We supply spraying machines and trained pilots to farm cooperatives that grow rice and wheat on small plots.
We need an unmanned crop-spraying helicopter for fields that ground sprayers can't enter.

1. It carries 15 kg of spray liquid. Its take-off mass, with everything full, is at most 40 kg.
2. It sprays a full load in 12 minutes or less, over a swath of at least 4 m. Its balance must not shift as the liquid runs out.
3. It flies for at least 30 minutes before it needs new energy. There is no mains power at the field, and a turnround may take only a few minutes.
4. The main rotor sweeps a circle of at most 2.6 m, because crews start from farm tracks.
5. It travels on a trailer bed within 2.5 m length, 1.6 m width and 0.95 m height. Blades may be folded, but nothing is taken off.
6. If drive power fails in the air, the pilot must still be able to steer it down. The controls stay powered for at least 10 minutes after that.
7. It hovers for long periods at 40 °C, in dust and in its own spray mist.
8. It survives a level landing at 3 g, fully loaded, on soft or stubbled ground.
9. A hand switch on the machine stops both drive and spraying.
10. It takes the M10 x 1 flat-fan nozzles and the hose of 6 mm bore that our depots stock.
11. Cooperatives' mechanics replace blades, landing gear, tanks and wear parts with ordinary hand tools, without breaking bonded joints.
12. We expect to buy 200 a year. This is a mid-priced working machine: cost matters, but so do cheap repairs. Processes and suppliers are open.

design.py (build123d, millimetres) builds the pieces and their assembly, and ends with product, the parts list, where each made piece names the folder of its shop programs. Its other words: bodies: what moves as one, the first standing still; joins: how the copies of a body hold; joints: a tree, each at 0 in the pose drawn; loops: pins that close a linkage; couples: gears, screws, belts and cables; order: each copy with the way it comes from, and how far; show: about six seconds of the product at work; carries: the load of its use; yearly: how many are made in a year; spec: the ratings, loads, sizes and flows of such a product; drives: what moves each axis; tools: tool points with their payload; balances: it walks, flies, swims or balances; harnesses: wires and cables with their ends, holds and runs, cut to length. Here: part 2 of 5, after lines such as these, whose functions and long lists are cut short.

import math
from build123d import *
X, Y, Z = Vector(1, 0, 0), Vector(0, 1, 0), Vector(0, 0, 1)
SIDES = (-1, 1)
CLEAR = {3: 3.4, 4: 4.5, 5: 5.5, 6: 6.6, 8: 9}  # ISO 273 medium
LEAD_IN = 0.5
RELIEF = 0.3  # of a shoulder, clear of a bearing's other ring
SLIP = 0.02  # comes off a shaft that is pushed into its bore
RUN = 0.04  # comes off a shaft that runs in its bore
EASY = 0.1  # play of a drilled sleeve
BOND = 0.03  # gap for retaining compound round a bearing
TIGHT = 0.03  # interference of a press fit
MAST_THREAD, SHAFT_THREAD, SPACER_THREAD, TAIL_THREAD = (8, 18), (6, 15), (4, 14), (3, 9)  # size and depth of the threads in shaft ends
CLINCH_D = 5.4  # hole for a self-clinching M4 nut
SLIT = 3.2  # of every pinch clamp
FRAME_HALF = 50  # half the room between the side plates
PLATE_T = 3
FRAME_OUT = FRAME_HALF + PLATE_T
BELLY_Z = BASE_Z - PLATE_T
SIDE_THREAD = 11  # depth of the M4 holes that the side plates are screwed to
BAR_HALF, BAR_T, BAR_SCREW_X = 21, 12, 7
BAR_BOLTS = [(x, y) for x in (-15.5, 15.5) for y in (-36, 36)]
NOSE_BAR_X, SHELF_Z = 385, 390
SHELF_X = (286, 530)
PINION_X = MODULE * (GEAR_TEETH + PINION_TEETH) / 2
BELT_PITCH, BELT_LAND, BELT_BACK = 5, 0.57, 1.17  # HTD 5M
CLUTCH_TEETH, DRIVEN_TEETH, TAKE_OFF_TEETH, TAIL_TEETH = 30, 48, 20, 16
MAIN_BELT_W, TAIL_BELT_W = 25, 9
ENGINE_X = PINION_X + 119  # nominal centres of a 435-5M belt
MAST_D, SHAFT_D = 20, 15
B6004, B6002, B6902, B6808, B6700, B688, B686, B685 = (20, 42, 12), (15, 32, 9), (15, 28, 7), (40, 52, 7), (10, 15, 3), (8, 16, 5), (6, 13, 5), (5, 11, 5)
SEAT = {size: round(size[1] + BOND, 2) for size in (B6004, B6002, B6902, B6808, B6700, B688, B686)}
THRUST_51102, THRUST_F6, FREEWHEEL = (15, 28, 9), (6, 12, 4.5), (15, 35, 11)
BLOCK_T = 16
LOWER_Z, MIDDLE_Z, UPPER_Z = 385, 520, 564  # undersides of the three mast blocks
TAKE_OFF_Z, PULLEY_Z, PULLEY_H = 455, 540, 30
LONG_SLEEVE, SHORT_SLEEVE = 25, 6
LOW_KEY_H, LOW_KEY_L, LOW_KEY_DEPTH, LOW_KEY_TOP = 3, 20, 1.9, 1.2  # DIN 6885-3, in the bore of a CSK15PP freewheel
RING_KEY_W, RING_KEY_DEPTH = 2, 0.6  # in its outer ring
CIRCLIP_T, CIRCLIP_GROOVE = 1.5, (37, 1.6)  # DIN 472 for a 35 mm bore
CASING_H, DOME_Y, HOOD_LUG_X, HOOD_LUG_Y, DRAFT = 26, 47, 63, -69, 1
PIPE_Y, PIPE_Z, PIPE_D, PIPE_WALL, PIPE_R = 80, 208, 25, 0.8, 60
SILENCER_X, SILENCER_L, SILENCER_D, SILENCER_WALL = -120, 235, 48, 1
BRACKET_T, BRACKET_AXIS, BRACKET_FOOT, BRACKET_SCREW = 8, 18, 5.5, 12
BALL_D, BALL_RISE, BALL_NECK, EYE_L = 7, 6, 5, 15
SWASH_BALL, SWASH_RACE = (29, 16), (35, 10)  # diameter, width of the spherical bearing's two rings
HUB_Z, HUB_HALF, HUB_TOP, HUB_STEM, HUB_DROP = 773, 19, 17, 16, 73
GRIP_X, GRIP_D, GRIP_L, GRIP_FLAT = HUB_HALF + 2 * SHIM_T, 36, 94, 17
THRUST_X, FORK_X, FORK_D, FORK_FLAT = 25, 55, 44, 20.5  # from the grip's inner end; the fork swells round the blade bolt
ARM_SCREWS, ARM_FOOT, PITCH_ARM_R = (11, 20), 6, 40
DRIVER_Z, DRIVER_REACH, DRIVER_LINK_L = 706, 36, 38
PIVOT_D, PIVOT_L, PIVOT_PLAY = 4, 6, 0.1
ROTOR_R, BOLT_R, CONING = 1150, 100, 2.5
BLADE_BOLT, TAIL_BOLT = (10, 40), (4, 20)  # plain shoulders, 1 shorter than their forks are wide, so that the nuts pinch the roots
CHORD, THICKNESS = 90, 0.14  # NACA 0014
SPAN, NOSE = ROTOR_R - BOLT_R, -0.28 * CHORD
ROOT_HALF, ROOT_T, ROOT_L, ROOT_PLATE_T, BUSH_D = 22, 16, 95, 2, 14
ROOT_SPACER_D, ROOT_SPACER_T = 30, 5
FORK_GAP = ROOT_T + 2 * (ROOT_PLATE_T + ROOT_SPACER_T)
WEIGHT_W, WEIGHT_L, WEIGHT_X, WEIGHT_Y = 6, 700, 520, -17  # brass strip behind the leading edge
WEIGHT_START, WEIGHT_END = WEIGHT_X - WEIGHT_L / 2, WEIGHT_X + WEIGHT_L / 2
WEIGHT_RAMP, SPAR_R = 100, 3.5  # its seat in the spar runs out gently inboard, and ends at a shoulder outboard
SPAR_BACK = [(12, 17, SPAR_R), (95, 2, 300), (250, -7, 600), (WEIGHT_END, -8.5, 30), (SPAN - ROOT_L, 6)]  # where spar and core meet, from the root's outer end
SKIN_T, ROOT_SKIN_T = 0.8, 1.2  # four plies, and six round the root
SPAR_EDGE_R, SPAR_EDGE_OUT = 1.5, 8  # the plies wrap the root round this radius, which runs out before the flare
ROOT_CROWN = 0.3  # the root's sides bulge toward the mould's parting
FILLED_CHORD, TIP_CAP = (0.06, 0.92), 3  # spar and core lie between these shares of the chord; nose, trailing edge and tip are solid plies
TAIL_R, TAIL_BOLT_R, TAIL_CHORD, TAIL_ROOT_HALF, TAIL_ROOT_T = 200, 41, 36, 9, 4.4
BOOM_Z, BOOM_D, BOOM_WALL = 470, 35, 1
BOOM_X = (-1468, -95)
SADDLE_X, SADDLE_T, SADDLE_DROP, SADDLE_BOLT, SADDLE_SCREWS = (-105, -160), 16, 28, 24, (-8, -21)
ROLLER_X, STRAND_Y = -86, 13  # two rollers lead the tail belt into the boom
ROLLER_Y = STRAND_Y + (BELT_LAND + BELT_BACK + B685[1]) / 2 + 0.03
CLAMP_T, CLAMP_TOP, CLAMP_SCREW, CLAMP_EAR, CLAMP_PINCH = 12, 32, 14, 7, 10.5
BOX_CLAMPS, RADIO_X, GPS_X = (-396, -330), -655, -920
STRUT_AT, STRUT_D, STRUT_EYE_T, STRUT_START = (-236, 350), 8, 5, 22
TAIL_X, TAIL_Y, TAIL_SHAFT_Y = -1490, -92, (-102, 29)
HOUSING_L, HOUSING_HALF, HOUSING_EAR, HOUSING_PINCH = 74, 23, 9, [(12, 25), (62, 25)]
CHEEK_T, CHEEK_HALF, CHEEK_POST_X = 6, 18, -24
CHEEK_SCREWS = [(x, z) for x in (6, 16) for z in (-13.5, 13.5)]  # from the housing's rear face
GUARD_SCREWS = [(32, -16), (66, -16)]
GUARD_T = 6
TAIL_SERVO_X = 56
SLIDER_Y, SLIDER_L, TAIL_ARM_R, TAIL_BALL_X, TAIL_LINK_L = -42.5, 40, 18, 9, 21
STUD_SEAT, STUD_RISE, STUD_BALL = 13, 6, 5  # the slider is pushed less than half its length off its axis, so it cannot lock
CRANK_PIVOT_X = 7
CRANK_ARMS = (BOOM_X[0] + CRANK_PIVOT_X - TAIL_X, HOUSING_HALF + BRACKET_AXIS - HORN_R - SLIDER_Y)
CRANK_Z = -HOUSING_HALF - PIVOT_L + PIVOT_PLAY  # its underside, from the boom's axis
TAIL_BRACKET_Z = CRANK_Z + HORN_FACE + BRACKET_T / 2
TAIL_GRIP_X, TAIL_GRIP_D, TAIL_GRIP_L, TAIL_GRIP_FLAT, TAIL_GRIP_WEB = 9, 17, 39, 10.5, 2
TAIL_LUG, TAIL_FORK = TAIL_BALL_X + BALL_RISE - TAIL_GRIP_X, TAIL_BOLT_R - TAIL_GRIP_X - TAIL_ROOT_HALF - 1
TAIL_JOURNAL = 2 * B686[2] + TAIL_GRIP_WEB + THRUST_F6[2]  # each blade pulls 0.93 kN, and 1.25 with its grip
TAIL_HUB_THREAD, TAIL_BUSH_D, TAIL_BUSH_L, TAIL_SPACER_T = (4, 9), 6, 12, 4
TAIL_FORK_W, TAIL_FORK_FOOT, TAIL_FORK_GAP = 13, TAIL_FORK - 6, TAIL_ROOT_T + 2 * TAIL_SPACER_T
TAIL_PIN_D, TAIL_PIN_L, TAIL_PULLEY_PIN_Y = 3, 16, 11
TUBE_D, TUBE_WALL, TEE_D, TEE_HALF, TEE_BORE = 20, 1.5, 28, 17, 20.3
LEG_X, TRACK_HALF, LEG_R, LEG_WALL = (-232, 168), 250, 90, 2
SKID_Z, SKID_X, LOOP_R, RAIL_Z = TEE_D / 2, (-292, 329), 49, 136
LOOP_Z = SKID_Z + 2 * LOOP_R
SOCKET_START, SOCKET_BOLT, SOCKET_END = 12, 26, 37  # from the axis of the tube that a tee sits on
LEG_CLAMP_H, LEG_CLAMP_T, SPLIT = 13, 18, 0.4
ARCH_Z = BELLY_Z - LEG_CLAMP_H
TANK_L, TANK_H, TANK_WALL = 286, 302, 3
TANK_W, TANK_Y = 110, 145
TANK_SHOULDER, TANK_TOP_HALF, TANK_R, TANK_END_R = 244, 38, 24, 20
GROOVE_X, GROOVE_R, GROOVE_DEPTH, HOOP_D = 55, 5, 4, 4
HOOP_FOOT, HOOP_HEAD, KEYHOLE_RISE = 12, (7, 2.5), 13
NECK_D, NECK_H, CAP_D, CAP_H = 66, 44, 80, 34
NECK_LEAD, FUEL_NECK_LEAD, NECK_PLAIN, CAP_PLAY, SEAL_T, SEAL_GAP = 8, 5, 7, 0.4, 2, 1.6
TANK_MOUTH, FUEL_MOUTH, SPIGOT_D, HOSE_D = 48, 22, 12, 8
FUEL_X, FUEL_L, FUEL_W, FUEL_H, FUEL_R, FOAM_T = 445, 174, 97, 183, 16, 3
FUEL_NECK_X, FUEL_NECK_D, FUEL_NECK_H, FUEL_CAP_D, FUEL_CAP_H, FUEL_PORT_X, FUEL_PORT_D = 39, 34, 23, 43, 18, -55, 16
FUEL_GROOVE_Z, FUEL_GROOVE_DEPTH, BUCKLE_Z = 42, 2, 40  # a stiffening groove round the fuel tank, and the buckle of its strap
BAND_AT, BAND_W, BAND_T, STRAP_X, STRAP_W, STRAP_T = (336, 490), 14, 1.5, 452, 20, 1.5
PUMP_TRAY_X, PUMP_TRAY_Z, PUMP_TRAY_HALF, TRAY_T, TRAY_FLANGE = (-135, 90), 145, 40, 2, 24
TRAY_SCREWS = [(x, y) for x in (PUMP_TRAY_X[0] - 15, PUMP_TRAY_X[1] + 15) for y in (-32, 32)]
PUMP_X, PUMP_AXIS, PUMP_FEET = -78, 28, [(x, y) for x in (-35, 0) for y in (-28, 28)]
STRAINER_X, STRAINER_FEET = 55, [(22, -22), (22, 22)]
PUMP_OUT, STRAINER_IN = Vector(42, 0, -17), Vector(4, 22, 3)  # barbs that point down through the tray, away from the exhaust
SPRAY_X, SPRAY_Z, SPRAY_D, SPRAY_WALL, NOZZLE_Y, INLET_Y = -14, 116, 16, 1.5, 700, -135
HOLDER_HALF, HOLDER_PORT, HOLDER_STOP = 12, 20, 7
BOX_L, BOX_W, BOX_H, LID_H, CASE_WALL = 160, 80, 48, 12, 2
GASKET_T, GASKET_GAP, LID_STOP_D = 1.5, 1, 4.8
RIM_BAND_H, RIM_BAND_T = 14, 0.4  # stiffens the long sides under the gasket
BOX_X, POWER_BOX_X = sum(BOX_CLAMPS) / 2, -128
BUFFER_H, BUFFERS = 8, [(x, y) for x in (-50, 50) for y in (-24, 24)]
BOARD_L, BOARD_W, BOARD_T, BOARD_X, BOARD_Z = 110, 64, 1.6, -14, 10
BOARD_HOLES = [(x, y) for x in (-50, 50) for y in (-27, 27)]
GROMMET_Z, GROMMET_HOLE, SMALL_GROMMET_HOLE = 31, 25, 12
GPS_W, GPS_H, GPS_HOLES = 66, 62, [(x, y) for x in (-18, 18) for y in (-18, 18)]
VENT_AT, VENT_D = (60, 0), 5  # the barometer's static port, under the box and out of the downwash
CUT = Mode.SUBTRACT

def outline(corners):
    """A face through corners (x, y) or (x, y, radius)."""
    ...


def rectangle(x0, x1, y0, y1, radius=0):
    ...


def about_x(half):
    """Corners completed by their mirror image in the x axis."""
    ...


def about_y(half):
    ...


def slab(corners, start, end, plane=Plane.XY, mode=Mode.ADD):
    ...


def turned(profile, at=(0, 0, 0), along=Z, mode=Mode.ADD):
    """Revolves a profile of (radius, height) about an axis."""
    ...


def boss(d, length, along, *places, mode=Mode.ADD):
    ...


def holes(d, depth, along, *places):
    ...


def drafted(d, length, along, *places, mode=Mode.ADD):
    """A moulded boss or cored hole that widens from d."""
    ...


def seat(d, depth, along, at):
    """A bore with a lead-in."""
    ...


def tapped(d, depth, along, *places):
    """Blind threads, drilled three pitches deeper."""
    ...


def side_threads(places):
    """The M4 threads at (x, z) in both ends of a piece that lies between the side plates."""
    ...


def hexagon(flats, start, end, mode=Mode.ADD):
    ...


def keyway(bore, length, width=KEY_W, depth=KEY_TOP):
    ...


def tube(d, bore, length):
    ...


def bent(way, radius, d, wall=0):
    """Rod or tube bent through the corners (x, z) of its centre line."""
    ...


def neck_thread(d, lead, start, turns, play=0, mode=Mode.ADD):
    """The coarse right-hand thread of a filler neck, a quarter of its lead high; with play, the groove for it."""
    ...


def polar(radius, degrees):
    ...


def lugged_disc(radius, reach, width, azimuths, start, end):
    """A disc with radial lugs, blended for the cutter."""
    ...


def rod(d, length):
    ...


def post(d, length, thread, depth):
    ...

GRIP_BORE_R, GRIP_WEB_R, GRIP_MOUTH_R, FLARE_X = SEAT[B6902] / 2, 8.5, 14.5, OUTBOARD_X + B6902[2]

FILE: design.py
GRIP = [(GRIP_WEB_R, B6902[2] + RELIEF), (11.5, B6902[2] + RELIEF), (12, B6902[2]),
        (GRIP_BORE_R, B6902[2]), (GRIP_BORE_R, LEAD_IN), (GRIP_BORE_R + LEAD_IN, 0), (GRIP_D / 2 - 2, 0), (GRIP_D / 2, 2), (GRIP_D / 2, FLARE_X),
        (FORK_D / 2, FORK_X - 3), (FORK_D / 2, GRIP_L - 6), (FORK_D / 2 - 3, GRIP_L), (GRIP_MOUTH_R, GRIP_L), (GRIP_MOUTH_R, FLARE_X + 2), (GRIP_BORE_R, FLARE_X + 1),
        (GRIP_BORE_R, THRUST_X), (GRIP_WEB_R, THRUST_X)]


def make_blade_grip():
    """Along z from its inner end; the blade bolt lies along y, the pitch arm on -x. The fork is wider than the bore, so its cheeks are flat and solid."""
    with BuildPart() as grip:
        turned(GRIP)
        slab(rectangle(-FORK_GAP / 2, FORK_GAP / 2, FORK_X, GRIP_L), -FORK_D, FORK_D, Plane.YZ, CUT)
        for side in SIDES:
            slab(rectangle(-FORK_D, FORK_D, side * FORK_FLAT, side * FORK_D), 0, GRIP_L, mode=CUT)
        slab(rectangle(-GRIP_D, -GRIP_FLAT, -GRIP_D, GRIP_D), 0, THRUST_X, mode=CUT)
        holes(BLADE_BOLT[0], FORK_D, Y, (0, -FORK_D / 2, BOLT_R - GRIP_X))
        holes(3, GRIP_FLAT, X, *[(-GRIP_FLAT, 0, z) for z in ARM_SCREWS])
    return grip.part


def make_pitch_arm():
    """Its origin is the hub's centre; it reaches back from the grip's leading side."""
    foot, face = GRIP_FLAT + ARM_FOOT, PITCH_ARM_R - BALL_RISE
    with BuildPart() as arm:
        slab([(GRIP_X + 24.5, -GRIP_FLAT), (GRIP_X + 24.5, -foot, 1.5), (GRIP_X + 3, -foot, 4), (8, -face, 4), (-5, -face, 2), (-5, 7 - face, 2), (5, 7 - face, 4), (GRIP_X + 1, -GRIP_FLAT)], -5, 5)
        holes(CLEAR[3], ARM_FOOT, Y, *[(GRIP_X + x, -foot, 0) for x in ARM_SCREWS])
        holes(3, 7, Y, (0, -face, 0))
    return arm.part


def make_driver_arm():
    inner, outer, knee = HUB_STEM + PIVOT_PLAY, HUB_STEM + PIVOT_L - PIVOT_PLAY, PIVOT_L / 2
    with BuildPart() as arm:
        slab([(-5, inner), (20, inner, 4), (27, knee, 3), (DRIVER_REACH + 5, knee), (DRIVER_REACH + 5, knee + 6, 1), (30, knee + 6, 3.5), (23.5, outer, 5), (-5, outer)], -4, 4)
        holes(PIVOT_D, PIVOT_L, -Y, (0, outer, 0))
        holes(3, 6, Y, (DRIVER_REACH, knee, 0))
    return arm.part


def hinged_link(length):
    """An eye for a shoulder screw at one end, a thread for a ball link's rod at the other."""
    half = PIVOT_L / 2 - PIVOT_PLAY
    with BuildPart() as link:
        slab(about_x([(-5, 5, 4.5), (6, 5, 10), (length, 3.5)]), -half, half)
        holes(PIVOT_D, PIVOT_L, Z, (0, 0, -half))
        tapped(3, 9, -X, (length, 0, 0))
    return link.part


def make_driver_link():
    return hinged_link(DRIVER_LINK_L)


# ---------------------------------------------------------------- blades

def half_thickness(f, chord, thickness, trailing):
    """Of a symmetric NACA section, at the share f of its chord."""
    return 5 * thickness * chord * (0.2969 * math.sqrt(f) - 0.126 * f - 0.3516 * f**2 + 0.2843 * f**3 - 0.1036 * f**4) + f * trailing / 2


def aerofoil(x, nose, chord, thickness, trailing, rise=0):
    """A symmetric NACA section across x, its nose toward -y, in four edges: nose, upper side, trailing edge, lower side."""

    def point(f, side):
        return Vector(x, nose + f * chord, rise + side * half_thickness(f, chord, thickness, trailing))

    front, back = (0.01, 0.03, 0.06), (0.06, 0.1, 0.18, 0.3, 0.5, 0.75, 1)
    return Wire([
        Edge.make_spline([point(f, -1) for f in front[::-1]] + [point(0, 0)] + [point(f, 1) for f in front]),
        Edge.make_spline([point(f, 1) for f in back]),
        Edge.make_line(point(1, 1), point(1, -1)),
        Edge.make_spline([point(f, -1) for f in back[::-1]]),
    ])


def under_skin(x, nose, chord, thickness, trailing, rise):
    """The room inside such a section, cut square at the front and at the back."""
    shares = (FILLED_CHORD[0], 0.1, 0.18, 0.3, 0.5, 0.75, FILLED_CHORD[1])
    lower, upper = ([Vector(x, nose + f * chord, rise + side * (half_thickness(f, chord, thickness, trailing) - SKIN_T)) for f in shares] for side in SIDES)
    return Wire([Edge.make_line(lower[0], upper[0]), Edge.make_spline(upper), Edge.make_line(upper[-1], lower[-1]), Edge.make_spline(lower[::-1])])


def root_section(x, half, t):
    return Wire.make_polygon([(x, -half, -t / 2), (x, -half, t / 2), (x, half, t / 2), (x, half, -t / 2)])


def crowned_root(x):
    """The section of a main blade's root, with draft on both sides of the parting."""
    front, back = (Edge.make_three_point_arc((x, side * ROOT_HALF, side * ROOT_T / 2), (x, side * (ROOT_HALF + ROOT_CROWN), 0), (x, side * ROOT_HALF, -side * ROOT_T / 2)) for side in SIDES)
    return Wire([front, Edge.make_line(front @ 1, back @ 0), back, Edge.make_line(back @ 1, front @ 0)])


def root_outline(half, length):
    return about_x([(-half, half, half), (length, half)])


CONED = Pos(ROOT_L, 0, 0) * Rot(0, -CONING, 0)  # the plane of the blade beyond its root
STATIONS = [(x, nose, chord, THICKNESS, 1.6, (x - ROOT_L) * math.tan(math.radians(CONING)))
            for x, nose, chord in ((2 * ROOT_L, NOSE, CHORD), (SPAN - 70, NOSE, CHORD), (SPAN, NOSE + 22, CHORD - 32))]
WEIGHT_AT = CONED * Pos(WEIGHT_X, WEIGHT_Y, 0)


def blade_body():
    with BuildPart() as blade:
        extrude(Face(crowned_root(0)), amount=ROOT_L, dir=X)
        revolve(Face(crowned_root(0)).split(Plane.XZ, Keep.BOTTOM), Axis.Z, 180)
        add(Solid.make_loft([crowned_root(ROOT_L)] + [aerofoil(*station) for station in STATIONS], ruled=True))
    return blade.part


def blade_filling():
    """Spar and core as one, with the seat for the weight."""
    half, t, seat_y = ROOT_HALF - ROOT_SKIN_T, ROOT_T - 2 * ROOT_SKIN_T, WEIGHT_Y + WEIGHT_W / 2
    with BuildPart() as filling:
        slab(about_x([(-half, half, half), (ROOT_L - SPAR_EDGE_OUT, half, 10), (ROOT_L, half + 2 * SPAR_EDGE_R)]), -t / 2, t / 2)
        fillet([edge for edge in filling.edges().filter_by(Plane.XY) if edge.center().X < ROOT_L - 0.1], SPAR_EDGE_R)
        slab(rectangle(-ROOT_HALF, ROOT_L, -half, half), -t, t, mode=Mode.INTERSECT)
        add(Solid.make_loft([root_section(ROOT_L, half, t)] + [under_skin(*station) for station in STATIONS], ruled=True))
        slab(rectangle(SPAN - ROOT_L - TIP_CAP, SPAN, NOSE, CHORD), -ROOT_T, ROOT_T, Plane(CONED), CUT)
        slab([(WEIGHT_START - WEIGHT_RAMP, NOSE), (WEIGHT_START, seat_y), (WEIGHT_END + SPAR_R, seat_y, SPAR_R), (WEIGHT_END + SPAR_R, NOSE)], -ROOT_T, ROOT_T, Plane(CONED), CUT)
    return filling.part


def behind_spar(mode):
    slab([(SPAR_BACK[0][0], CHORD), *SPAR_BACK, (SPAR_BACK[-1][0], CHORD)], -ROOT_T, ROOT_T, Plane(CONED), mode)


def make_blade_spar():
    """Glass-epoxy laminate, its warp along the span, in one piece from the bush to the tip."""
    filling = blade_filling()
    with BuildPart() as spar:
        add(filling)
        behind_spar(CUT)
        holes(BUSH_D, ROOT_T, Z, (0, 0, -ROOT_T / 2))
    return spar.part


def make_blade_core():
    filling = blade_filling()
    with BuildPart() as core:
        add(filling)
        behind_spar(Mode.INTERSECT)
    return core.part


def make_main_blade():
    """The seamless skin, cured in a two-part mould round spar, weight and core."""
    body, filling, weight = blade_body(), blade_filling(), make_blade_weight()
    with BuildPart() as blade:
        add(body)
        add([filling, WEIGHT_AT * weight], mode=CUT)
        holes(BUSH_D, ROOT_T, Z, (0, 0, -ROOT_T / 2))
    return blade.part


def make_blade_weight():
    with BuildPart() as weight:
        Box(WEIGHT_L, WEIGHT_W, WEIGHT_W)
    return weight.part


def make_root_plate():
    with BuildPart() as plate:
        slab(about_x([(-ROOT_HALF, ROOT_HALF, ROOT_HALF), (ROOT_L - 2, ROOT_HALF, 10)]), 0, ROOT_PLATE_T)
        holes(BUSH_D, ROOT_PLATE_T, Z, (0, 0))
    return plate.part


def make_root_spacer():
    return tube(ROOT_SPACER_D, BUSH_D, ROOT_SPACER_T)


def make_root_bush():
    return tube(BUSH_D - EASY, BLADE_BOLT[0] + EASY, FORK_GAP)


def make_tail_blade():
    span, nose, root = TAIL_R - TAIL_BOLT_R, -0.28 * TAIL_CHORD, 14
    stations = [(40, nose, TAIL_CHORD), (span - 18, nose, TAIL_CHORD), (span, nose + 7, TAIL_CHORD - 10)]
    with BuildPart() as blade:
        slab(root_outline(TAIL_ROOT_HALF, root), -TAIL_ROOT_T / 2, TAIL_ROOT_T / 2)
        add(Solid.make_loft([root_section(root, TAIL_ROOT_HALF, TAIL_ROOT_T)] + [aerofoil(x, y, c, 0.085, 0.9) for x, y, c in stations], ruled=True))
        holes(TAIL_BUSH_D + EASY, TAIL_ROOT_T, Z, (0, 0, -TAIL_ROOT_T / 2))
    return blade.part


# ---------------------------------------------------------------- boom and tail

def make_tail_boom():
    return tube(BOOM_D, BOOM_D - 2 * BOOM_WALL, BOOM_X[1] - BOOM_X[0])


def make_boom_saddle():
    with BuildPart() as saddle:
        slab(rectangle(-FRAME_HALF, FRAME_HALF, -SADDLE_DROP, -SPLIT, 1), -SADDLE_T / 2, SADDLE_T / 2, Plane.YZ)
        holes(BOOM_D, SADDLE_T, X, (-SADDLE_T / 2, 0, 0))
        tapped(4, 12, -Z, *[(0, side * SADDLE_BOLT, -SPLIT) for side in SIDES])
        side_threads([(0, z) for z in SADDLE_SCREWS])
    return saddle.part


CAP_EAR = 16


def make_boom_cap():
    with BuildPart() as cap:
        slab(about_y([(SADDLE_BOLT + 6, SPLIT), (SADDLE_BOLT + 6, CAP_EAR, 1), (17, CAP_EAR, 6), (9, 23, 10)]), -SADDLE_T / 2, SADDLE_T / 2, Plane.YZ)
        holes(BOOM_D, SADDLE_T, X, (-SADDLE_T / 2, 0, 0))
        holes(CLEAR[4], CAP_EAR, Z, *[(0, side * SADDLE_BOLT, 0) for side in SIDES])
    return cap.part


def make_roller_plate():
    """Lies under the screws of the front boom cap"""
    x = ROLLER_X - SADDLE_X[0]
    with BuildPart() as plate:
        slab(about_x([(x - 8, 19.5, 2), (-SADDLE_T / 2, 19.5, 2), (-SADDLE_T / 2, 31, 3), (x + 8, 31, 6)]), 0, TRAY_T)
        holes(CLEAR[4], TRAY_T, Z, *[(0, side * SADDLE_BOLT) for side in SIDES])
        holes(CLEAR[5], TRAY_T, Z, *[(x, side * ROLLER_Y) for side in SIDES])
    return plate.part


def pinch_clamp(bore, top):
    """A slit ring about z with a flat top on +y and its pinch bolt on -y."""
    r, wide = bore / 2 + 4, CLAMP_SCREW + 6
    pinch = bore / 2 + CLAMP_PINCH
    with BuildPart() as clamp:
        slab(about_y([(CLAMP_EAR, -pinch - 6, 1), (CLAMP_EAR, -r, 2), (r, -0.55 * r, r / 2), (r, 0.4 * r, r / 2), (wide, top, 1)]), -CLAMP_T / 2, CLAMP_T / 2)
        holes(bore, CLAMP_T, Z, (0, 0, -CLAMP_T / 2))
        slab(rectangle(-SLIT / 2, SLIT / 2, -pinch - 7, 0), -CLAMP_T / 2, CLAMP_T / 2, mode=CUT)
        holes(CLEAR[4], 2 * CLAMP_EAR, X, (-CLAMP_EAR, -pinch, 0))
        tapped(4, 10, -Y, *[(side * CLAMP_SCREW, top, 0) for side in SIDES])
    return clamp.part


def make_boom_clamp():
    return pinch_clamp(BOOM_D, CLAMP_TOP)


def make_silencer_hanger():
    return pinch_clamp(SILENCER_D, BELLY_Z - PIPE_Z)


STRUT_ENDS = (Vector(STRUT_AT[0], FRAME_OUT + STRUT_EYE_T / 2, STRUT_AT[1]), Vector(GPS_X, CLAMP_EAR + STRUT_EYE_T / 2, BOOM_Z - BOOM_D / 2 - CLAMP_PINCH))
STRUT_SPAN = STRUT_ENDS[0] - STRUT_ENDS[1]
STRUT_L = round(STRUT_SPAN.length - 2 * STRUT_START - 1)
STRUT_SPLAY = math.asin(STRUT_SPAN.Y / STRUT_SPAN.length)


def make_boom_strut():
    return tube(STRUT_D, STRUT_D - 2, STRUT_L)


def make_strut_eye():
    way = Vector(math.cos(STRUT_SPLAY), 0, math.sin(STRUT_SPLAY))
    with BuildPart() as eye:
        slab(about_x([(-4.5, 4.5, 4.5), (STRUT_START - 2, 4.5)]), -STRUT_EYE_T / 2, STRUT_EYE_T / 2)
        turned([(0, 15), (3, 15), (6, STRUT_START - 2), (6, STRUT_START + 22), (0, STRUT_START + 22)], along=way)
        holes(STRUT_D + 0.2, 22, way, way * STRUT_START)
        holes(4.2, STRUT_EYE_T, Z, (0, 0, -STRUT_EYE_T / 2))
    return eye.part


def make_tail_housing():
    """Pinched onto the boom's end; its origin is on the boom's axis at the rear face."""
    h = HOUSING_HALF
    with BuildPart() as housing:
        slab(about_y([(h, -h), (h, 20), (HOUSING_EAR, 20), (HOUSING_EAR, 30)]), 0, HOUSING_L, Plane.YZ)
        slab([(0, SLIDER_Y - 6, 5), (14, SLIDER_Y - 6, 5), (14, -h, 8.5), (23, -h), (23, 1 - h), (0, 1 - h)], -h, -CHEEK_HALF)  # carries the bell crank
        seat(BOOM_D, HOUSING_L, -X, (HOUSING_L, 0, 0))
        slab(rectangle(0, HOUSING_L, -SLIT / 2, SLIT / 2), 0, 30, mode=CUT)
        holes(CLEAR[4], HOUSING_EAR, Y, *[(x, -HOUSING_EAR, z) for x, z in HOUSING_PINCH])
        holes(4, HOUSING_EAR, Y, *[(x, 0, z) for x, z in HOUSING_PINCH])
        for side in SIDES:
            tapped(3, 7, Y * -side, *[(x, side * h, z) for x, z in CHEEK_SCREWS])
        tapped(4, 8.5, Y, *[(x, -h, z) for x, z in GUARD_SCREWS])
        holes(4, h, -Y, *[(TAIL_SERVO_X + side * BRACKET_SCREW, h, TAIL_BRACKET_Z) for side in SIDES])
        holes(3, h - CHEEK_HALF, Z, (CRANK_PIVOT_X, SLIDER_Y, -h))
    return housing.part


def make_tail_cheek():
    front = BOOM_X[0] - TAIL_X
    with BuildPart() as cheek:
        slab(about_x([(CHEEK_POST_X - 6, 6, 5), (-8, CHEEK_HALF - 0.2, 14), (front + 22, CHEEK_HALF - 0.2, 3)]), 0, CHEEK_T)
        slab(rectangle(14, front + 15, -7, 7, 6.5), 0, CHEEK_T, mode=CUT)
        seat(SEAT[B688], B688[2], -Z, (0, 0, CHEEK_T))
        holes(B688[1] - 3, CHEEK_T, Z, (0, 0))
        holes(CLEAR[3], CHEEK_T, Z, (CHEEK_POST_X, 0), *[(front + x, z) for x, z in CHEEK_SCREWS])
    return cheek.part


def make_cheek_post():
    return post(8, 2 * HOUSING_HALF, *TAIL_THREAD)


def make_tail_guard():
    """Drawn flat, from the tail housing's origin."""
    with BuildPart() as guard:
        slab([(25, -9, 3), (25, -28, 20), (-15, -254, 4), (-37, -256, 2), (-37, -263, 2), (12, -263, 4), (76, -28, 20), (76, -9, 3)], 0, GUARD_T)
        slab([(32, -32, 4), (-7, -254, 3), (7, -254, 3), (67, -32, 4)], 0, GUARD_T, mode=CUT)
        holes(CLEAR[4], GUARD_T, Z, *GUARD_SCREWS)
    return guard.part


def make_tail_shaft():
    with BuildPart() as shaft:
        rod(B688[0] - RUN, TAIL_SHAFT_Y[1] - TAIL_SHAFT_Y[0])
        holes(TAIL_PIN_D, B688[0], X, *[(-B688[0] / 2, 0, y - TAIL_SHAFT_Y[0]) for y in (TAIL_Y, TAIL_PULLEY_PIN_Y)])
    return shaft.part


TAIL_HUB_END, TAIL_JOURNAL_R = TAIL_GRIP_X + TAIL_JOURNAL, (B686[0] - SLIP) / 2
TAIL_HUB = about_x([(0, TAIL_HUB_END), (TAIL_JOURNAL_R - 0.3, TAIL_HUB_END), (TAIL_JOURNAL_R, TAIL_HUB_END - 0.3), (TAIL_JOURNAL_R, TAIL_GRIP_X), (4, TAIL_GRIP_X), (4, 8), (7, 8), (8, 7)])


def make_tail_hub():
    with BuildPart() as hub:
        turned(TAIL_HUB)
        for side in SIDES:
            tapped(*TAIL_HUB_THREAD, Z * -side, (0, 0, side * TAIL_HUB_END))
        holes(B688[0], 16, Y, (0, -8, 0))
        holes(TAIL_PIN_D, 16, X, (-8, 0, 0))
    return hub.part


def make_tail_grip():
    """Along z from its inner end; the blade bolt lies along y, the pitch lug on +x. The blade's bush and spacers fill the fork from cheek to cheek."""
    floor = 2 * B686[2] + TAIL_GRIP_WEB
    with BuildPart() as grip:
        boss(TAIL_GRIP_D, TAIL_GRIP_L, Z, (0, 0, 0))
        lugged_disc(TAIL_GRIP_D / 2, TAIL_ARM_R + 4, 7, [0], TAIL_LUG, TAIL_LUG + 6)
        lugged_disc(TAIL_GRIP_D / 2, TAIL_GRIP_FLAT, TAIL_FORK_W, [90, 270], TAIL_FORK_FOOT, TAIL_GRIP_L)
        seat(SEAT[B686], 2 * B686[2], Z, (0, 0, 0))
        holes(B686[1] - 3, 2 * B686[2] + RELIEF, Z, (0, 0, 0))
        holes(B686[0] + 1, floor, Z, (0, 0, 0))
        holes(THRUST_F6[1], TAIL_GRIP_L, Z, (0, 0, floor))
        slab(rectangle(-TAIL_GRIP_D, TAIL_GRIP_D, -TAIL_FORK_GAP / 2, TAIL_FORK_GAP / 2), TAIL_FORK, TAIL_GRIP_L, mode=CUT)
        holes(3, 6, Z, (TAIL_ARM_R, 0, TAIL_LUG))
        holes(TAIL_BOLT[0], 2 * TAIL_GRIP_FLAT, Y, (0, -TAIL_GRIP_FLAT, TAIL_BOLT_R - TAIL_GRIP_X))
    return grip.part


SLEEVE_R, SLEEVE_COLLAR = (B6700[0] - BOND) / 2, 11.6
SLIDER_SLEEVE = [(B688[0] / 2, 0), (SLEEVE_COLLAR / 2, 0), (SLEEVE_COLLAR / 2, 1), (SLEEVE_R, 1), (SLEEVE_R, SLIDER_L - 0.3), (SLEEVE_R - 0.3, SLIDER_L), (B688[0] / 2, SLIDER_L)]


def make_slider_sleeve():
    with BuildPart() as sleeve:
        turned(SLIDER_SLEEVE)
    return sleeve.part


YOKE_L, YOKE_PIN_Z, YOKE_HALF = 13, 9, TAIL_BALL_X - PIVOT_L / 2


def make_pitch_yoke():
    with BuildPart() as yoke:
        boss(SLEEVE_COLLAR, 5, Z, (0, 0, 0))
        lugged_disc(8, TAIL_ARM_R + 4, 2 * YOKE_HALF, [0, 180], 5, YOKE_L)
        holes(B6700[0], YOKE_L, Z, (0, 0))
        holes(3, 2 * YOKE_HALF, Y, *[(side * TAIL_ARM_R, -YOKE_HALF, YOKE_PIN_Z) for side in SIDES])
    return yoke.part


def make_tail_link():
    """Hinged on the yoke, so that the grips carry the yoke round in step with them"""
    return hinged_link(TAIL_LINK_L)


def make_slider_ring():
    with BuildPart() as ring:
        half = B6700[2]
        lugged_disc(10.5, STUD_SEAT, 8, [0], -half - 1, half)
        seat(SEAT[B6700], 2 * half, -Z, (0, 0, half))
        holes(B6700[1] - 2, 2 * half + 1, -Z, (0, 0, half))
        holes(3, STUD_SEAT, X, (0, 0, 0))
    return ring.part


def make_bell_crank():
    aft, across, t = *CRANK_ARMS, PIVOT_L - 2 * PIVOT_PLAY
    cup = 2 - CRANK_Z - STUD_SEAT - STUD_RISE  # reaches up round the stud's ball
    with BuildPart() as crank:
        slab([(-aft - 5, -5, 4.5), (5, -5, 5), (4, across + 4, 3.5), (-4, across + 4, 3.5), (-5, 5, 7), (-aft - 5, 5, 4.5)], 0, t)
        boss(9, cup, Z, (-aft, 0))
        holes(PIVOT_D, t, Z, (0, 0))
        holes(STUD_BALL, cup, Z, (-aft, 0))
        holes(3, t, Z, (0, across))
    return crank.part


# ---------------------------------------------------------------- undercarriage

LEG_WAY = about_y([(-TRACK_HALF, SKID_Z + SOCKET_START - ARCH_Z), (-TRACK_HALF, 0)])


def make_leg():
    with BuildPart() as leg:
        bent(LEG_WAY, LEG_R, TUBE_D, LEG_WALL)
        holes(CLEAR[4], TEE_D, X, *[(side * TRACK_HALF - TEE_D / 2, 0, z - ARCH_Z) for side in SIDES for z in (SKID_Z + SOCKET_BOLT, RAIL_Z)])
    return leg.part


SKID_RETURN = LEG_X[1] + SOCKET_START

def make_skid():
    with BuildPart() as skid:
        with BuildLine(Plane.XZ) as line:
            Line((SKID_X[0], 0), (SKID_X[1], 0))
            ThreePointArc((SKID_X[1], 0), (SKID_X[1] + LOOP_R, LOOP_R), (SKID_X[1], 2 * LOOP_R))
            Line((SKID_X[1], 2 * LOOP_R), (SKID_RETURN, 2 * LOOP_R))
        with BuildSketch(Plane.YZ.offset(SKID_X[0])):
            Circle(TUBE_D / 2)
            Circle(TUBE_D / 2 - TUBE_WALL, mode=CUT)
        sweep(path=line.wire())
        holes(CLEAR[4], TEE_D, Y, *[(x, -TEE_D / 2, 0) for x in LEG_X], (LEG_X[1] + SOCKET_BOLT, -TEE_D / 2, 2 * LOOP_R))
    return skid.part


RAIL_L = LEG_X[1] - LEG_X[0] - 2 * SOCKET_START


def make_side_rail():
    with BuildPart() as rail:
        add(tube(TUBE_D, TUBE_D - 2 * TUBE_WALL, RAIL_L))
        holes(CLEAR[4], TEE_D, Y, *[(0, -TEE_D / 2, z) for z in (SOCKET_BOLT - SOCKET_START, RAIL_L - SOCKET_BOLT + SOCKET_START)])
    return rail.part


def tube_joint(low, sockets):
    """A sleeve along z with sockets (side, height) along x, and a bolt along y through each tube."""
    bolts = [(0, -TEE_D / 2 - 0.5, 0)] + [(side * SOCKET_BOLT, -TEE_D / 2 - 0.5, z) for side, z in sockets]
    with BuildPart() as joint:
        turned([(0, low), (TEE_D / 2, low, 2), (TEE_D / 2, TEE_HALF, 2), (0, TEE_HALF)])
        for side, z in sockets:
            turned([(0, 0), (TEE_D / 2 - 0.5, 0), (TEE_D / 2 - 0.5, SOCKET_END, 2), (0, SOCKET_END)], (0, 0, z), X * side)
        boss(11, TEE_D + 1, Y, *bolts)
        seat(TEE_BORE, TEE_HALF - low, -Z, (0, 0, TEE_HALF))
        for side, z in sockets:
            seat(TEE_BORE, SOCKET_END - SOCKET_START, X * -side, (side * SOCKET_END, 0, z))
        holes(CLEAR[4], TEE_D + 1, Y, *bolts)
    return joint.part


def make_tee():
    return tube_joint(-TEE_HALF, [(1, 0)])


def make_front_joint():
    return tube_joint(LOOP_Z - RAIL_Z - TEE_HALF, [(-1, 0), (1, LOOP_Z - RAIL_Z)])


def make_leg_clamp():
    with BuildPart() as clamp:
        slab(about_y([(BAR_HALF, SPLIT), (BAR_HALF, LEG_CLAMP_H, 1)]), -LEG_CLAMP_T / 2, LEG_CLAMP_T / 2)
        holes(TUBE_D, LEG_CLAMP_T, Z, (0, 0, -LEG_CLAMP_T / 2))
        holes(CLEAR[5], LEG_CLAMP_H, Y, *[(x, 0, 0) for x, y in BAR_BOLTS if y > 0])
    return clamp.part


# ---------------------------------------------------------------- tanks and spray gear

def tank_side(inset):
    """Corners (y, z) of one side of the tank's section, so far inside its skin."""
    lean = math.atan2(TANK_W / 2 - TANK_TOP_HALF, TANK_H - TANK_SHOULDER)
    return [(TANK_W / 2 - inset, inset), (TANK_W / 2 - inset, TANK_SHOULDER - inset * math.tan(lean / 2)),
            (TANK_TOP_HALF - inset * math.tan(math.pi / 4 - lean / 2), TANK_H - inset)]


def neck(body, d, high, lead, x, z, inset):
    turned([(0, -30), (d / 2 - inset, -30), (d / 2 - inset, high - inset, 4.5 - inset), (0, high - inset)], (x, 0, z))
    fillet([e for e in body.edges() if all(abs(math.hypot((e @ f).X - x, (e @ f).Y) - d / 2 + inset) < 0.05 and z - 20 < (e @ f).Z < z + 1 for f in (0, 0.5, 1))], 2 + inset)
    if not inset:
        neck_thread(d, lead, (x, 0, z + high - NECK_PLAIN - lead), 1)


def tank_body(inset):
    with BuildPart() as body:
        slab(about_y([(y, z, TANK_R - inset) for y, z in tank_side(inset)]), inset - TANK_L / 2, TANK_L / 2 - inset, Plane.YZ)
        ends = body.faces().sort_by(Axis.X)
        fillet(ends[0].edges() + ends[-1].edges(), TANK_END_R - inset)
        proud = GROOVE_R - GROOVE_DEPTH
        for side in SIDES:
            way = Plane.YZ.offset(side * GROOVE_X) * outline(about_y([(y, z, TANK_R + proud) for y, z in tank_side(-proud)])).outer_wire()
            with BuildSketch(Plane((side * GROOVE_X, 0, -proud), x_dir=-Z, z_dir=Y)):
                Circle(GROOVE_R + inset)
            sweep(path=way, mode=CUT)
        neck(body, NECK_D, NECK_H, NECK_LEAD, 0, TANK_H, inset)
    return body.part


def make_spray_tank():
    outside, inside = tank_body(0), tank_body(TANK_WALL)
    with BuildPart() as tank:
        add(outside)
        add(inside, mode=CUT)
        holes(SPIGOT_D, TANK_WALL, Z, (0, 0, 0))
        holes(TANK_MOUTH, TANK_WALL, -Z, (0, 0, TANK_H + NECK_H))
    return tank.part


HOOP_SIDE = tank_side(GROOVE_DEPTH - HOOP_D / 2)
HOOP_WAY = [(HOOP_SIDE[0][0], -HOOP_FOOT), *HOOP_SIDE[1:], (FRAME_HALF - HOOP_HEAD[1] - TANK_Y, HOOP_SIDE[2][1])]
HOOP_Y, HOOP_R = TANK_Y + HOOP_WAY[0][0], TANK_R - GROOVE_DEPTH + HOOP_D / 2


def make_tank_hoop():
    """Lies in the tank's groove. Its head hangs in a keyhole of the side plate; its foot, threaded M4, goes through base plate and bearer."""
    with BuildPart() as hoop:
        bent(HOOP_WAY, HOOP_R, HOOP_D)
        boss(*HOOP_HEAD, X, (HOOP_WAY[-1][0], 0, HOOP_WAY[-1][1]))
    return hoop.part


PAD_L = TANK_Y - TANK_W / 2 - FRAME_OUT
TANK_PAD = [(0, 0), (6.5, 0), (6.5, PAD_L - 10), (12, PAD_L - 3), (12, PAD_L - 1), (11, PAD_L), (0, PAD_L)]


def make_tank_pad():
    """Keeps the tank clear of the main gear"""
    with BuildPart() as pad:
        turned(TANK_PAD)
        tapped(4, SIDE_THREAD, Z, (0, 0, 0))
    return pad.part


SPIGOT_L, SPIGOT_BARB_R, SPIGOT_STEM_R, SPIGOT_STEM = 24, 3.6, 3.2, (10, 18)
SPIGOT = [(2, -TANK_WALL), (SPIGOT_D / 2 - 0.1, -TANK_WALL), (SPIGOT_D / 2 - 0.1, 0), (12, 0), (12, 4), (5, 6), *[(SPIGOT_BARB_R, z) for z in SPIGOT_STEM], (2.9, SPIGOT_L), (2, SPIGOT_L)]


def make_tank_spigot():
    """Spin-welded into the tank's floor; a barb for hose of 6 mm bore."""
    with BuildPart() as spigot:
        turned(SPIGOT)
        turned(rectangle(SPIGOT_STEM_R, SPIGOT_BARB_R, *SPIGOT_STEM), mode=CUT)
    return spigot.part


def fuel_body(inset):
    with BuildPart() as body:
        with Locations((0, 0, FUEL_H / 2)):
            Box(FUEL_L - 2 * inset, FUEL_W - 2 * inset, FUEL_H - 2 * inset)
        fillet(body.edges(), FUEL_R - inset)
        proud = GROOVE_R - FUEL_GROOVE_DEPTH
        x, y = FUEL_L / 2 + proud, FUEL_W / 2 + proud
        with BuildSketch(Plane((x, 0, FUEL_GROOVE_Z), x_dir=X, z_dir=Y)):
            Circle(GROOVE_R + inset)
        sweep(path=Plane.XY.offset(FUEL_GROOVE_Z) * outline(rectangle(-x, x, -y, y, FUEL_R + proud)).outer_wire(), mode=CUT)
        neck(body, FUEL_NECK_D, FUEL_NECK_H, FUEL_NECK_LEAD, FUEL_NECK_X, FUEL_H, inset)
    return body.part


def make_fuel_tank():
    outside, inside = fuel_body(0), fuel_body(TANK_WALL)
    with BuildPart() as tank:
        add(outside)
        add(inside, mode=CUT)
        holes(FUEL_PORT_D, TANK_WALL, -Z, (FUEL_PORT_X, 0, FUEL_H))
        holes(FUEL_MOUTH, TANK_WALL, -Z, (FUEL_NECK_X, 0, FUEL_H + FUEL_NECK_H))
    return tank.part


BAND_L = FUEL_X + FUEL_L / 2 - BAND_AT[0]
BAND_EDGES = [(FRAME_HALF, BAND_AT[1] - SHELF_Z + PLATE_T + side * BAND_W / 2) for side in SIDES]


def make_fuel_band():
    """Round the tank's front; its origin lies between its two screws."""
    with BuildPart() as band:
        slab(about_x([(-8, FRAME_HALF), (BAND_L + BAND_T, FRAME_HALF, FUEL_R + BAND_T)]), -BAND_W / 2, BAND_W / 2)
        slab(about_x([(-8, FRAME_HALF - BAND_T), (BAND_L, FRAME_HALF - BAND_T, FUEL_R)]), -BAND_W / 2, BAND_W / 2, mode=CUT)
        holes(CLEAR[4], 2 * FRAME_HALF, Y, (0, -FRAME_HALF, 0))
    return band.part


def make_fuel_pad():
    with BuildPart() as pad:
        slab(rectangle(-26, SHELF_X[1] - NOSE_BAR_X - 4, -46, 46, 6), 0, FOAM_T)
        holes(11, FOAM_T, Z, *BAR_BOLTS)
    return pad.part


def make_pump_tray():
    """A hat section under the base plate; z = 0 is the top of its floor."""
    (rear, front), t, high = PUMP_TRAY_X, TRAY_T, BELLY_Z - PUMP_TRAY_Z
    section = [(rear - TRAY_FLANGE, high), (rear, high, 2 * t), (rear, 0, t), (front, 0, t), (front, high, 2 * t), (front + TRAY_FLANGE, high),
               (front + TRAY_FLANGE, high - t), (front + t, high - t, t), (front + t, -t, 2 * t), (rear - t, -t, 2 * t), (rear - t, high - t, t), (rear - TRAY_FLANGE, high - t)]
    with BuildPart() as tray:
        slab(section, -PUMP_TRAY_HALF, PUMP_TRAY_HALF, Plane.XZ)
        holes(CLEAR[4], t, -Z, *[(x, y, high) for x, y in TRAY_SCREWS], *TRAY_FEET)
        holes(HOSE_HOLE, t, -Z, *TRAY_HOSES)
        slab(TRAY_FLOOR_WINDOW, -t, 0, mode=CUT)
        wide, tall, corner = TRAY_WINDOW
        slab(rectangle(-wide / 2, wide / 2, (high - tall) / 2, (high + tall) / 2, corner), rear - t, front + t, Plane.YZ, CUT)
    return tray.part


TRAY_FEET = [(PUMP_X + x, y) for x, y in PUMP_FEET] + [(STRAINER_X + x, y) for x, y in STRAINER_FEET]
TRAY_HOSES = [(PUMP_X + PUMP_OUT.X, 0)] + [(STRAINER_X + STRAINER_IN.X, side * STRAINER_IN.Y) for side in SIDES]
HOSE_HOLE, TRAY_WINDOW, TRAY_FLOOR_WINDOW = 18, (54, 80, 14), rectangle(-17, 40, -20, 20, 8)
SPRAY_HALF = NOZZLE_Y - HOLDER_STOP


def make_spray_tube():
    """A wet boom: the liquid runs inside it."""
    with BuildPart() as boom:
        add(tube(SPRAY_D, SPRAY_D - 2 * SPRAY_WALL, 2 * SPRAY_HALF))
        holes(7, SPRAY_D, -X, (0, 0, SPRAY_HALF + INLET_Y))
    return boom.part


def make_cross_clamp():
    """The spray tube runs through it along y, the side rail along x; a set screw bears on each."""
    high, h = RAIL_Z - SPRAY_Z, 14
    with BuildPart() as clamp:
        slab(rectangle(-h, h, -SPRAY_D / 2 - 6, high + TUBE_D / 2 + 6, 5), -HOLDER_HALF, HOLDER_HALF, Plane.YZ)
        holes(TUBE_D + EASY, 2 * HOLDER_HALF, X, (-HOLDER_HALF, 0, high))
        holes(SPRAY_D + EASY, 2 * h, Y, (0, -h, 0))
        holes(5, TUBE_D, Z, (0, 0, high))
        holes(5, SPRAY_D, -Z, (0, 0, 0))
    return clamp.part


def port_block(start, end):
    """A block along z with an M10 x 1 port toward -y."""
    slab(about_y([(HOLDER_HALF, -HOLDER_PORT, 3), (HOLDER_HALF, HOLDER_HALF, 11)]), start, end)
    holes(10, HOLDER_PORT - 9, Y, (0, -HOLDER_PORT, 0))
    holes(9, HOLDER_PORT, Y, (0, -HOLDER_PORT, 0))


def make_inlet_block():
    with BuildPart() as block:
        port_block(-14, 14)
        holes(SPRAY_D + EASY, 28, Z, (0, 0, -14))
    return block.part


def make_nozzle_holder():
    with BuildPart() as holder:
        port_block(-11, 23)
        holes(SPRAY_D + EASY, 23 - HOLDER_STOP, -Z, (0, 0, 23))
        holes(SPRAY_D - 2 * SPRAY_WALL, 29, -Z, (0, 0, 23))
    return holder.part


# ---------------------------------------------------------------- cases and boards

def lid_screws(length, width):
    return [(a * (length / 2 - 5), b * (width / 2 - 5)) for a in SIDES for b in SIDES]


def open_case(length, width, height, post_d, board_holes):
    for inset, mode in ((0, Mode.ADD), (CASE_WALL, CUT)):
        with BuildSketch(Plane.XY.offset(height)) as rim:
            RectangleRounded(length - 2 * inset, width - 2 * inset, 5 - inset)
        extrude(rim.sketch, amount=inset - height, taper=DRAFT, mode=mode)
    screws = lid_screws(length, width)
    drafted(post_d, height - CASE_WALL, -Z, *[(x, y, height) for x, y in screws])
    drafted(3.8, height - 12, -Z, *[(x, y, height - 12) for x, y in screws], mode=CUT)
    drafted(6, BOARD_Z - CASE_WALL, -Z, *[(x, y, BOARD_Z) for x, y in board_holes])
    drafted(2.2, 10, Z, *[(x, y, height - 10) for x, y in screws], mode=CUT)
    holes(2.3, BOARD_Z - 1.2, -Z, *[(x, y, BOARD_Z) for x, y in board_holes])


def grommet_seat(length, height):
    return Vector((length - CASE_WALL) / 2 - (height - GROMMET_Z) * math.tan(math.radians(DRAFT)), 0, GROMMET_Z)


def lid(length, width, edge):
    screws, hollow = lid_screws(length, width), LID_H - CASE_WALL
    with BuildPart() as cover:
        for inset, mode in ((0, Mode.ADD), (CASE_WALL, CUT)):
            with BuildSketch():
                RectangleRounded(length - 2 * inset, width - 2 * inset, 5 - inset)
            extrude(amount=LID_H - inset, taper=DRAFT, mode=mode)
            fillet(cover.edges().filter_by_position(Axis.Z, LID_H - inset - 0.01, LID_H - inset + 0.01), edge - inset)
        drafted(9.6, hollow, Z, *[(x - math.copysign(1, x), y - math.copysign(1, y)) for x, y in screws])
        boss(LID_STOP_D, GASKET_GAP, -Z, *screws)
        holes(3.1, LID_H, Z, *[(x, y, -GASKET_GAP) for x, y in screws])
        drafted(6.2, hollow, Z, *[(x, y, CASE_WALL) for x, y in screws], mode=CUT)
    return cover.part


def gasket(length, width):
    """Closed-cell foam, squeezed by a third when the lid stands on its stops"""
    x, y = length / 2, width / 2
    with BuildPart() as frame:
        slab(rectangle(-x, x, -y, y, 5), 0, GASKET_T)
        slab(about_y(about_x([(x - 10, y - 4, 1), (x - 10, y - 10, 4), (x - 4, y - 10, 1)])), 0, GASKET_T, mode=CUT)
        holes(LID_STOP_D + EASY, GASKET_T, Z, *lid_screws(length, width))
    return frame.part


def make_box_gasket():
    return gasket(BOX_L, BOX_W)


def make_antenna_gasket():
    return gasket(GPS_W, GPS_W)


def box_body():
    with BuildPart() as box:
        open_case(BOX_L, BOX_W, BOX_H, 7, [(BOARD_X + x, y) for x, y in BOARD_HOLES])
        holes(CLEAR[3], CASE_WALL, Z, *BUFFERS)
        holes(VENT_D, CASE_WALL, Z, VENT_AT)
        proud, lean = BOX_W / 2 + RIM_BAND_T, RIM_BAND_H * math.tan(math.radians(DRAFT))
        band = [(proud - 1, BOX_H), (proud, BOX_H), (proud - lean, BOX_H - RIM_BAND_H), (proud - 1, BOX_H - RIM_BAND_H)]
        for side in SIDES:
            slab([(side * y, z) for y, z in band], 6 - BOX_L / 2, BOX_L / 2 - 6, Plane.YZ)
    return box.part


def make_electronics_box():
    body = box_body()
    with BuildPart() as box:
        add(body)
        holes(GROMMET_HOLE, 2 * CASE_WALL, -X, (BOX_L / 2, 0, GROMMET_Z))
    return box.part


def make_box_lid():
    return lid(BOX_L, BOX_W, 3)


def make_antenna_case():
    with BuildPart() as case:
        open_case(GPS_W, GPS_W, GPS_H, 6.4, GPS_HOLES)
        holes(SMALL_GROMMET_HOLE, 2 * CASE_WALL, -X, (GPS_W / 2, 0, GROMMET_Z))
        holes(CLEAR[4], CASE_WALL, Z, *[(0, side * CLAMP_SCREW) for side in SIDES])
    return case.part


def make_antenna_lid():
    return lid(GPS_W, GPS_W, 4.5)


def make_box_tray():
    with BuildPart() as tray:
        slab(rectangle(-74, 74, -31, 31, 6), 0, TRAY_T)
        slab(rectangle(-22, 22, -14, 14, 6), 0, TRAY_T, mode=CUT)
        holes(CLEAR[3], TRAY_T, Z, *BUFFERS)
        holes(CLEAR[4], TRAY_T, Z, *[(x - BOX_X, side * CLAMP_SCREW) for x in BOX_CLAMPS for side in SIDES])
    return tray.part


def radio_plate(t, hole):
    with BuildPart() as plate:
        slab(rectangle(-32, 32, -22, 22, 5), 0, t)
        holes(hole, t, Z, *[(0, side * CLAMP_SCREW) for side in SIDES])
    return plate.part


def make_radio_tray():
    return radio_plate(TRAY_T, CLEAR[4])


def make_radio_pad():
    return radio_plate(FOAM_T, 9)


def bare_board():
    with BuildPart() as board:
        slab(rectangle(-BOARD_L / 2, BOARD_L / 2, -BOARD_W / 2, BOARD_W / 2), 0, BOARD_T)
        holes(3.2, BOARD_T, Z, *BOARD_HOLES)
    return board.part


def make_flight_board():
    return bare_board()


def make_power_board():
    return bare_board()


# ---------------------------------------------------------------- bought pieces

CAP_HEAD = {3: (5.5, 2.5), 4: (7, 3), 5: (8.5, 4), 6: (10, 5), 8: (13, 6)}  # ISO 4762: head, key
BUTTON_HEAD = {3: (5.7, 1.65, 2), 4: (7.6, 2.2, 2.5), 5: (9.5, 2.75, 3)}  # ISO 7380: head, height, key
LOCK_NUT = {3: (5.5, 2.4, 4), 4: (7, 3.2, 5), 5: (8, 4.7, 6.2), 6: (10, 5.2, 7), 8: (13, 6.8, 9.2)}  # ISO 10511: flats, hexagon, height


def shank(d, length):
    return [(0, -length), (0.38 * d, -length), (d / 2, 0.12 * d - length), (d / 2, 0)]


def make_cap_screw(d, length):
    head, key = CAP_HEAD[d]
    with BuildPart() as screw:
        turned(shank(d, length) + [(head / 2, 0), (head / 2, 0.9 * d), (0.45 * head, d), (0, d)])
        hexagon(key, 0.45 * d, d, CUT)
    return screw.part


def make_button_screw(d, length):
    head, high, key = BUTTON_HEAD[d]
    with BuildPart() as screw:
        turned(shank(d, length) + [(head / 2, 0), (head / 2, 0.15 * high), (0.45 * head, 0.4 * high), (0.22 * head, high), (0, high)])
        hexagon(key, 0.4 * high, high, CUT)
    return screw.part


def make_tapping_screw():
    with BuildPart() as screw:
        turned([(0, -9.5), (0.3, -9.5), (1.45, -7.2), (1.45, 0), (2.75, 0), (2.75, 1.4), (1.8, 2.4), (0, 2.4)])
        for a, b in ((1.4, 0.3), (0.3, 1.4)):
            slab(rectangle(-a, a, -b, b), 1.1, 2.4, mode=CUT)
    return screw.part


def make_threaded_rod(d, length, key=0):
    with BuildPart() as rod:
        turned(shank(d, length) + [(0, 0)])
        if key:
            hexagon(key, -0.4 * d, 0, CUT)
    return rod.part


SHOULDER_SCREWS = {(PIVOT_D, PIVOT_L): (3, 5, 7, 3, 2), TAIL_BOLT: (3, 7, 7, 3, 2), BLADE_BOLT: (8, 13, 16, 7, 5)}  # ISO 7379: thread, its length, head, its height, key


def make_shoulder_screw(d, length):
    size, threaded, head, high, key = SHOULDER_SCREWS[d, length]
    with BuildPart() as screw:
        turned(shank(size, threaded) + [((d - RUN) / 2, 0), ((d - RUN) / 2, length), (head / 2, length), (head / 2, length + high), (0, length + high)])
        hexagon(key, length + high / 2, length + high, CUT)
    return screw.part


def make_jam_nut():
    with BuildPart() as nut:
        hexagon(7, 0, 3.2)
        holes(4, 3.2, Z, (0, 0))
    return nut.part


def make_lock_nut(d):
    flats, body, high = LOCK_NUT[d]
    with BuildPart() as nut:
        hexagon(flats, 0, body)
        turned([(0, body), (0.47 * flats, body), (0.4 * flats, high), (0, high)])
        holes(d, high, Z, (0, 0))
    return nut.part


def make_pin(d, length):
    # The three ridges that grip in the hole are left undrawn
    with BuildPart() as pin:
        boss(d, length, Z, (0, 0))
        chamfer(pin.edges().filter_by(GeomType.CIRCLE), d / 10)
    return pin.part


def make_clinch_nut():
    with BuildPart() as nut:
        turned([(2, -0.9), (CLINCH_D / 2, -0.9), (CLINCH_D / 2, 0), (3.95, 0), (3.95, 2), (2, 2)])
    return nut.part


def make_key(width, high, length):
    with BuildPart() as key:
        slab(rectangle(-length / 2, length / 2, -width / 2, width / 2, width / 2), 0, high)
    return key.part


def make_circlip():
    r = CIRCLIP_GROOVE[0] / 2
    with BuildPart() as clip:
        with BuildSketch():
            Circle(r)
            with Locations((-0.8, 0)):
                Circle(r - 2.6, mode=CUT)
            with Locations((-r, 0)):
                Rectangle(10, 10, mode=CUT)
            with Locations(*[polar(r - 2.8, 180 + side * 20) for side in SIDES]):
                Circle(2.6)
                Circle(1.25, mode=CUT)
        extrude(amount=CIRCLIP_T)
    return clip.part


def make_inner_ring(bore, outside, width):
    return tube(bore + 0.32 * (outside - bore), bore, width)


def make_outer_ring(bore, outside, width):
    return tube(outside, bore + 0.32 * (outside - bore) + 0.6, width)


def make_thrust_washer(bore, outside, high, play=0):
    return tube(outside - (0.1 if play else 0.4), bore + play, 0.3 * high)


def make_thrust_cage(bore, outside, high):
    return tube(outside - 1, bore + 1, 0.4 * high)


def make_freewheel_inner():
    with BuildPart() as ring:
        add(make_inner_ring(*FREEWHEEL))
        keyway(SHAFT_D, FREEWHEEL[2], depth=LOW_KEY_TOP)
    return ring.part


def make_freewheel_outer():
    r = FREEWHEEL[1] / 2
    with BuildPart() as ring:
        add(make_outer_ring(*FREEWHEEL))
        slab(rectangle(r - RING_KEY_DEPTH, r + 1, -RING_KEY_W / 2, RING_KEY_W / 2), 0, FREEWHEEL[2], mode=CUT)
    return ring.part


def make_swash_ball():
    with BuildPart() as ball:
        Sphere(SWASH_BALL[0] / 2)
        Box(40, 40, SWASH_BALL[1], mode=Mode.INTERSECT)
        Cylinder(MAST_D / 2, 40, mode=CUT)
    return ball.part


def make_swash_race():
    with BuildPart() as race:
        Cylinder(SWASH_RACE[0] / 2, SWASH_RACE[1])
        Sphere(SWASH_BALL[0] / 2 + 0.03, mode=CUT)
    return race.part


def pulley_radius(teeth):
    """Over the teeth, where the belt's land lies."""
    return teeth * BELT_PITCH / (2 * math.pi) - BELT_LAND


def pulley(teeth, belt, hub=0, flanges=2):
    r, top = pulley_radius(teeth), hub + belt + 5
    with BuildSketch(Plane.XY.offset(hub)) as sketch:
        Circle(r)
        with PolarLocations(r - 0.6, teeth):
            Circle(1.55, mode=CUT)
    extrude(sketch.sketch, amount=top - hub)
    boss(2 * r + 6, 1.5, Z, *[(0, 0, hub), (0, 0, top - 1.5)][:flanges])


def make_clutch_pulley():
    with BuildPart() as wheel:
        pulley(CLUTCH_TEETH, MAIN_BELT_W)
        holes(SHAFT_D, PULLEY_H, Z, (0, 0))
        keyway(SHAFT_D, PULLEY_H)
    return wheel.part


FREEWHEEL_Z = MIDDLE_Z + BLOCK_T + SHORT_SLEEVE


def make_driven_pulley():
    """It has no upper flange, so that the belt slides on from above."""
    lip = FREEWHEEL_Z - PULLEY_Z
    with BuildPart() as wheel:
        pulley(DRIVEN_TEETH, MAIN_BELT_W, flanges=1)
        holes(FREEWHEEL[1] - 5, PULLEY_H, Z, (0, 0))
        seat(FREEWHEEL[1] - TIGHT, PULLEY_H - lip, -Z, (0, 0, PULLEY_H))
        keyway(FREEWHEEL[1], PULLEY_H, RING_KEY_W, RING_KEY_W - RING_KEY_DEPTH + EASY)
        holes(*CIRCLIP_GROOVE, Z, (0, 0, lip + 2 * FREEWHEEL[2]))
        holes(11, PULLEY_H, Z, *[polar(27.5, 45 * (k + 0.5)) for k in range(8)])
    return wheel.part


PULLEY_HUB = 8
SMALL_PULLEY_H = PULLEY_HUB + TAIL_BELT_W + 5


def make_take_off_pulley():
    with BuildPart() as wheel:
        pulley(TAKE_OFF_TEETH, TAIL_BELT_W, PULLEY_HUB)
        boss(25, PULLEY_HUB, Z, (0, 0))
        holes(SHAFT_D, SMALL_PULLEY_H, Z, (0, 0))
        keyway(SHAFT_D, SMALL_PULLEY_H)
    return wheel.part


def make_tail_pulley():
    with BuildPart() as wheel:
        pulley(TAIL_TEETH, TAIL_BELT_W, PULLEY_HUB)
        boss(TAIL_PIN_L + 1, PULLEY_HUB, Z, (0, 0))
        holes(B688[0], SMALL_PULLEY_H, Z, (0, 0))
        holes(TAIL_PIN_D, 20, X, (-10, 0, PULLEY_HUB / 2))
    return wheel.part


def make_main_belt():
    # The belts' teeth are left undrawn
    span = ENGINE_X - PINION_X
    slope = math.degrees(math.acos((pulley_radius(DRIVEN_TEETH) - pulley_radius(CLUTCH_TEETH)) / span))
    with BuildPart() as belt:
        with BuildSketch():
            for out, mode in ((BELT_LAND + BELT_BACK, Mode.ADD), (0.02, CUT)):
                big, small = pulley_radius(DRIVEN_TEETH) + out, pulley_radius(CLUTCH_TEETH) + out
                with BuildLine():
                    a = CenterArc((0, 0), big, slope, 360 - 2 * slope)
                    b = CenterArc((span, 0), small, -slope, 2 * slope)
                    Line(a @ 1, b @ 0)
                    Line(b @ 1, a @ 0)
                make_face(mode=mode)
        extrude(amount=MAIN_BELT_W / 2, both=True)
    return belt.part


def make_tail_belt():
    """From the pinion shaft aft, with a quarter twist inside the boom."""
    span, t, steps = PINION_X - TAIL_X, BELT_LAND + BELT_BACK, 8
    front, rear = (pulley_radius(teeth) + 0.02 + t / 2 for teeth in (TAKE_OFF_TEETH, TAIL_TEETH))

    def section(side, x, y, twist=0):
        across = Vector(0, *polar(side, 90 * twist))
        return Face.make_rect(t, TAIL_BELT_W, Plane((x - PINION_X, side * y, side * rear * twist), x_dir=across, z_dir=X))

    stations = [(PINION_X, front)] + [(ROLLER_X + (TAIL_X - ROLLER_X) * k / steps, STRAND_Y * (1 - k / steps), k / steps) for k in range(steps + 1)]
    with BuildPart() as belt:
        revolve(section(-1, *stations[0]), Axis.Z, 180)
        for side in SIDES:
            loft([section(side, *station) for station in stations], ruled=True)
        revolve(section(1, *stations[-1]), Axis((-span, 0, 0), -Y), 180)
    return belt.part
